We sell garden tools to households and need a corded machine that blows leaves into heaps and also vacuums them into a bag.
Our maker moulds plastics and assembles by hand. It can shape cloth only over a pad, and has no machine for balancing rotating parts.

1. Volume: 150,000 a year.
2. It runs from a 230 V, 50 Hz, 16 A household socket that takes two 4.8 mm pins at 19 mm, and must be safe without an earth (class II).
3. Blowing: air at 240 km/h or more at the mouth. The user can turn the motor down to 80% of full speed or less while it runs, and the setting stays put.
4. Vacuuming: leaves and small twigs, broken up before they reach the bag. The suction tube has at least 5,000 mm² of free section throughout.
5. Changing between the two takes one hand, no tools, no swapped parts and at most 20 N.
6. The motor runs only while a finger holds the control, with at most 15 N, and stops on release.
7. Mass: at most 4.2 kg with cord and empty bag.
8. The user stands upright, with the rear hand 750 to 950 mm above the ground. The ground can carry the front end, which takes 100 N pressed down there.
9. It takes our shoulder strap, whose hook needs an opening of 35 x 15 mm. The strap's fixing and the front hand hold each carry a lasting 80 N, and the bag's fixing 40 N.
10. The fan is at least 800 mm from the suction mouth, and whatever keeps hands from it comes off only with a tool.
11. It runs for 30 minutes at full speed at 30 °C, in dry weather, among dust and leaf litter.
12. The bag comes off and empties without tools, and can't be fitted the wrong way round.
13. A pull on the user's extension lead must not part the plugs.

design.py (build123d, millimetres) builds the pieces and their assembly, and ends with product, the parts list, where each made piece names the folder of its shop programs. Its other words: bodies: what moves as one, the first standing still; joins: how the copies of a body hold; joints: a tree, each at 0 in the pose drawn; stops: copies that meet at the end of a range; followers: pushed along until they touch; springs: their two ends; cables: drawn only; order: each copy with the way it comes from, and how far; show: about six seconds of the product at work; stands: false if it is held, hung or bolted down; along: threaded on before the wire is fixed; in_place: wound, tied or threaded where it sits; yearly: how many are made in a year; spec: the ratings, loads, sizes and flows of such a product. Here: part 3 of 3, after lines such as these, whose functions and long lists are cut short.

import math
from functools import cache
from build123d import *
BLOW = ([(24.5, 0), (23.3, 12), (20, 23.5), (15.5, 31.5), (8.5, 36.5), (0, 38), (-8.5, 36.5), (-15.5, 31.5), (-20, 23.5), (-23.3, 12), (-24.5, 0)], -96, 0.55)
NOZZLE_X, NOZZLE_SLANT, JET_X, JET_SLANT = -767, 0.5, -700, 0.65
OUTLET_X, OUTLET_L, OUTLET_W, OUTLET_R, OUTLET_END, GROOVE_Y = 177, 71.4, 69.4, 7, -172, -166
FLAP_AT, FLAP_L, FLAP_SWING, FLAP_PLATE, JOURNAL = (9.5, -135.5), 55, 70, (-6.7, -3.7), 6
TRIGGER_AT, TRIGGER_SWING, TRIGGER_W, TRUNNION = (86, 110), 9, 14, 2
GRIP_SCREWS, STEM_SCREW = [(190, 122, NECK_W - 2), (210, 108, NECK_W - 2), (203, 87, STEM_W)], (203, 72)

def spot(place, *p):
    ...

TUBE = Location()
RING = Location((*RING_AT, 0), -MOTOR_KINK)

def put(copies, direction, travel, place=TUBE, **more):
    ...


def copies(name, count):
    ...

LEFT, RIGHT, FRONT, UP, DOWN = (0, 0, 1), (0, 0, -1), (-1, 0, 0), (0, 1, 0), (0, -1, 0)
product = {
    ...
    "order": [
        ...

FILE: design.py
        {"group": "grip", "steps": [
            {"put": ["Left grip-1"]}, put("Right grip-1", RIGHT, 20), put(copies("Grip screw", len(GRIP_SCREWS)), RIGHT, 35),
            put("Strap ring-1", UP, 30, RING), put("Ring pivot-1", RIGHT, 25), put("Ring washer-1", LEFT, 10), put("Ring screw-1", LEFT, 20)]},
        put("@grip", UP, 45),
        put("Stem screw-1", RIGHT, 45),
        put("Twin tube-1", FRONT, 40),
        put("Tube screw-1", LEFT, 30),
        put("Tube screw-2", RIGHT, 30),
        put("Blow tube-1", FRONT, 40),

        put("Suction tube-1", FRONT, 40),
        put("Long screw-1", LEFT, 60),
        {"group": "wheels", "steps": [{"put": ["Wheel bracket-1"]}, *[put(f"{name}-{k}", side, 30) for k, side in ((1, LEFT), (2, RIGHT)) for name in ("Wheel", "Wheel washer", "Wheel screw")]]},
        put("@wheels", FRONT, 130),
        put("Bracket screw-1", LEFT, 45),
        {"group": "bag", "steps": [
            {"put": ["Left bag panel-1"]}, put("Right bag panel-1", RIGHT, 60), put("Zip-1", (1, -1, 0), 20),
            {"put": ["Bag frame-1"], "along": "Left bag panel-1"},  # into the sewn bag's neck, whose gathers open over the lower flange
            {"put": ["Bag tie-1"], "in_place": "tied"}]},
        put("@bag", DOWN, 120),
        {"put": ["Bag loop-1"], "in_place": "threaded"},  # sewn to the bag's tip, then slipped over the hook
    ],
    "show": [
        {"move": {"speed": 100}, "seconds": 0.7},
        {"move": {"trigger": TRIGGER_SWING}, "seconds": 0.4},
        {"move": {"fan": 1440, "left wheel": 360, "right wheel": 360}, "seconds": 1.6, "steady": True},
        {"move": {"trigger": 0}, "seconds": 0.3},
        {"move": {"mode": FLAP_SWING}, "seconds": 1},
        {"move": {"trigger": TRIGGER_SWING}, "seconds": 0.4},
        {"move": {"fan": 2880, "left wheel": 720, "right wheel": 720}, "seconds": 1.6, "steady": True},
    ],
    "stands": False,
    "spec": {
        "volts": 230, "watts": 2800, "grams": 3700,
        "loads": [{"on": "Strap ring-1", "newtons": 80, "way": [0, 0, 1]}, {"on": "Left grip-1", "newtons": 80, "way": [0, 0, 1]}, {"on": "Bag frame-1", "newtons": 40, "way": [0, 0, -1]}],
        "flows": [
            {"of": "air", "bar": 0.04, "in": spot(TUBE, NOZZLE_X + 80, 0), "out": spot(TUBE, OUTLET_X, OUTLET_END + 15), "open": {"mode": 0}, "shut": {"mode": FLAP_SWING}, "bore": 25},
            {"of": "air", "bar": 0.04, "in": spot(TUBE, NOZZLE_X + 80, 0), "out": spot(TUBE, JET_X + 40, BLOW[1]), "open": {"mode": FLAP_SWING}, "shut": {"mode": 0}, "bore": 25},
        ],
    },
}
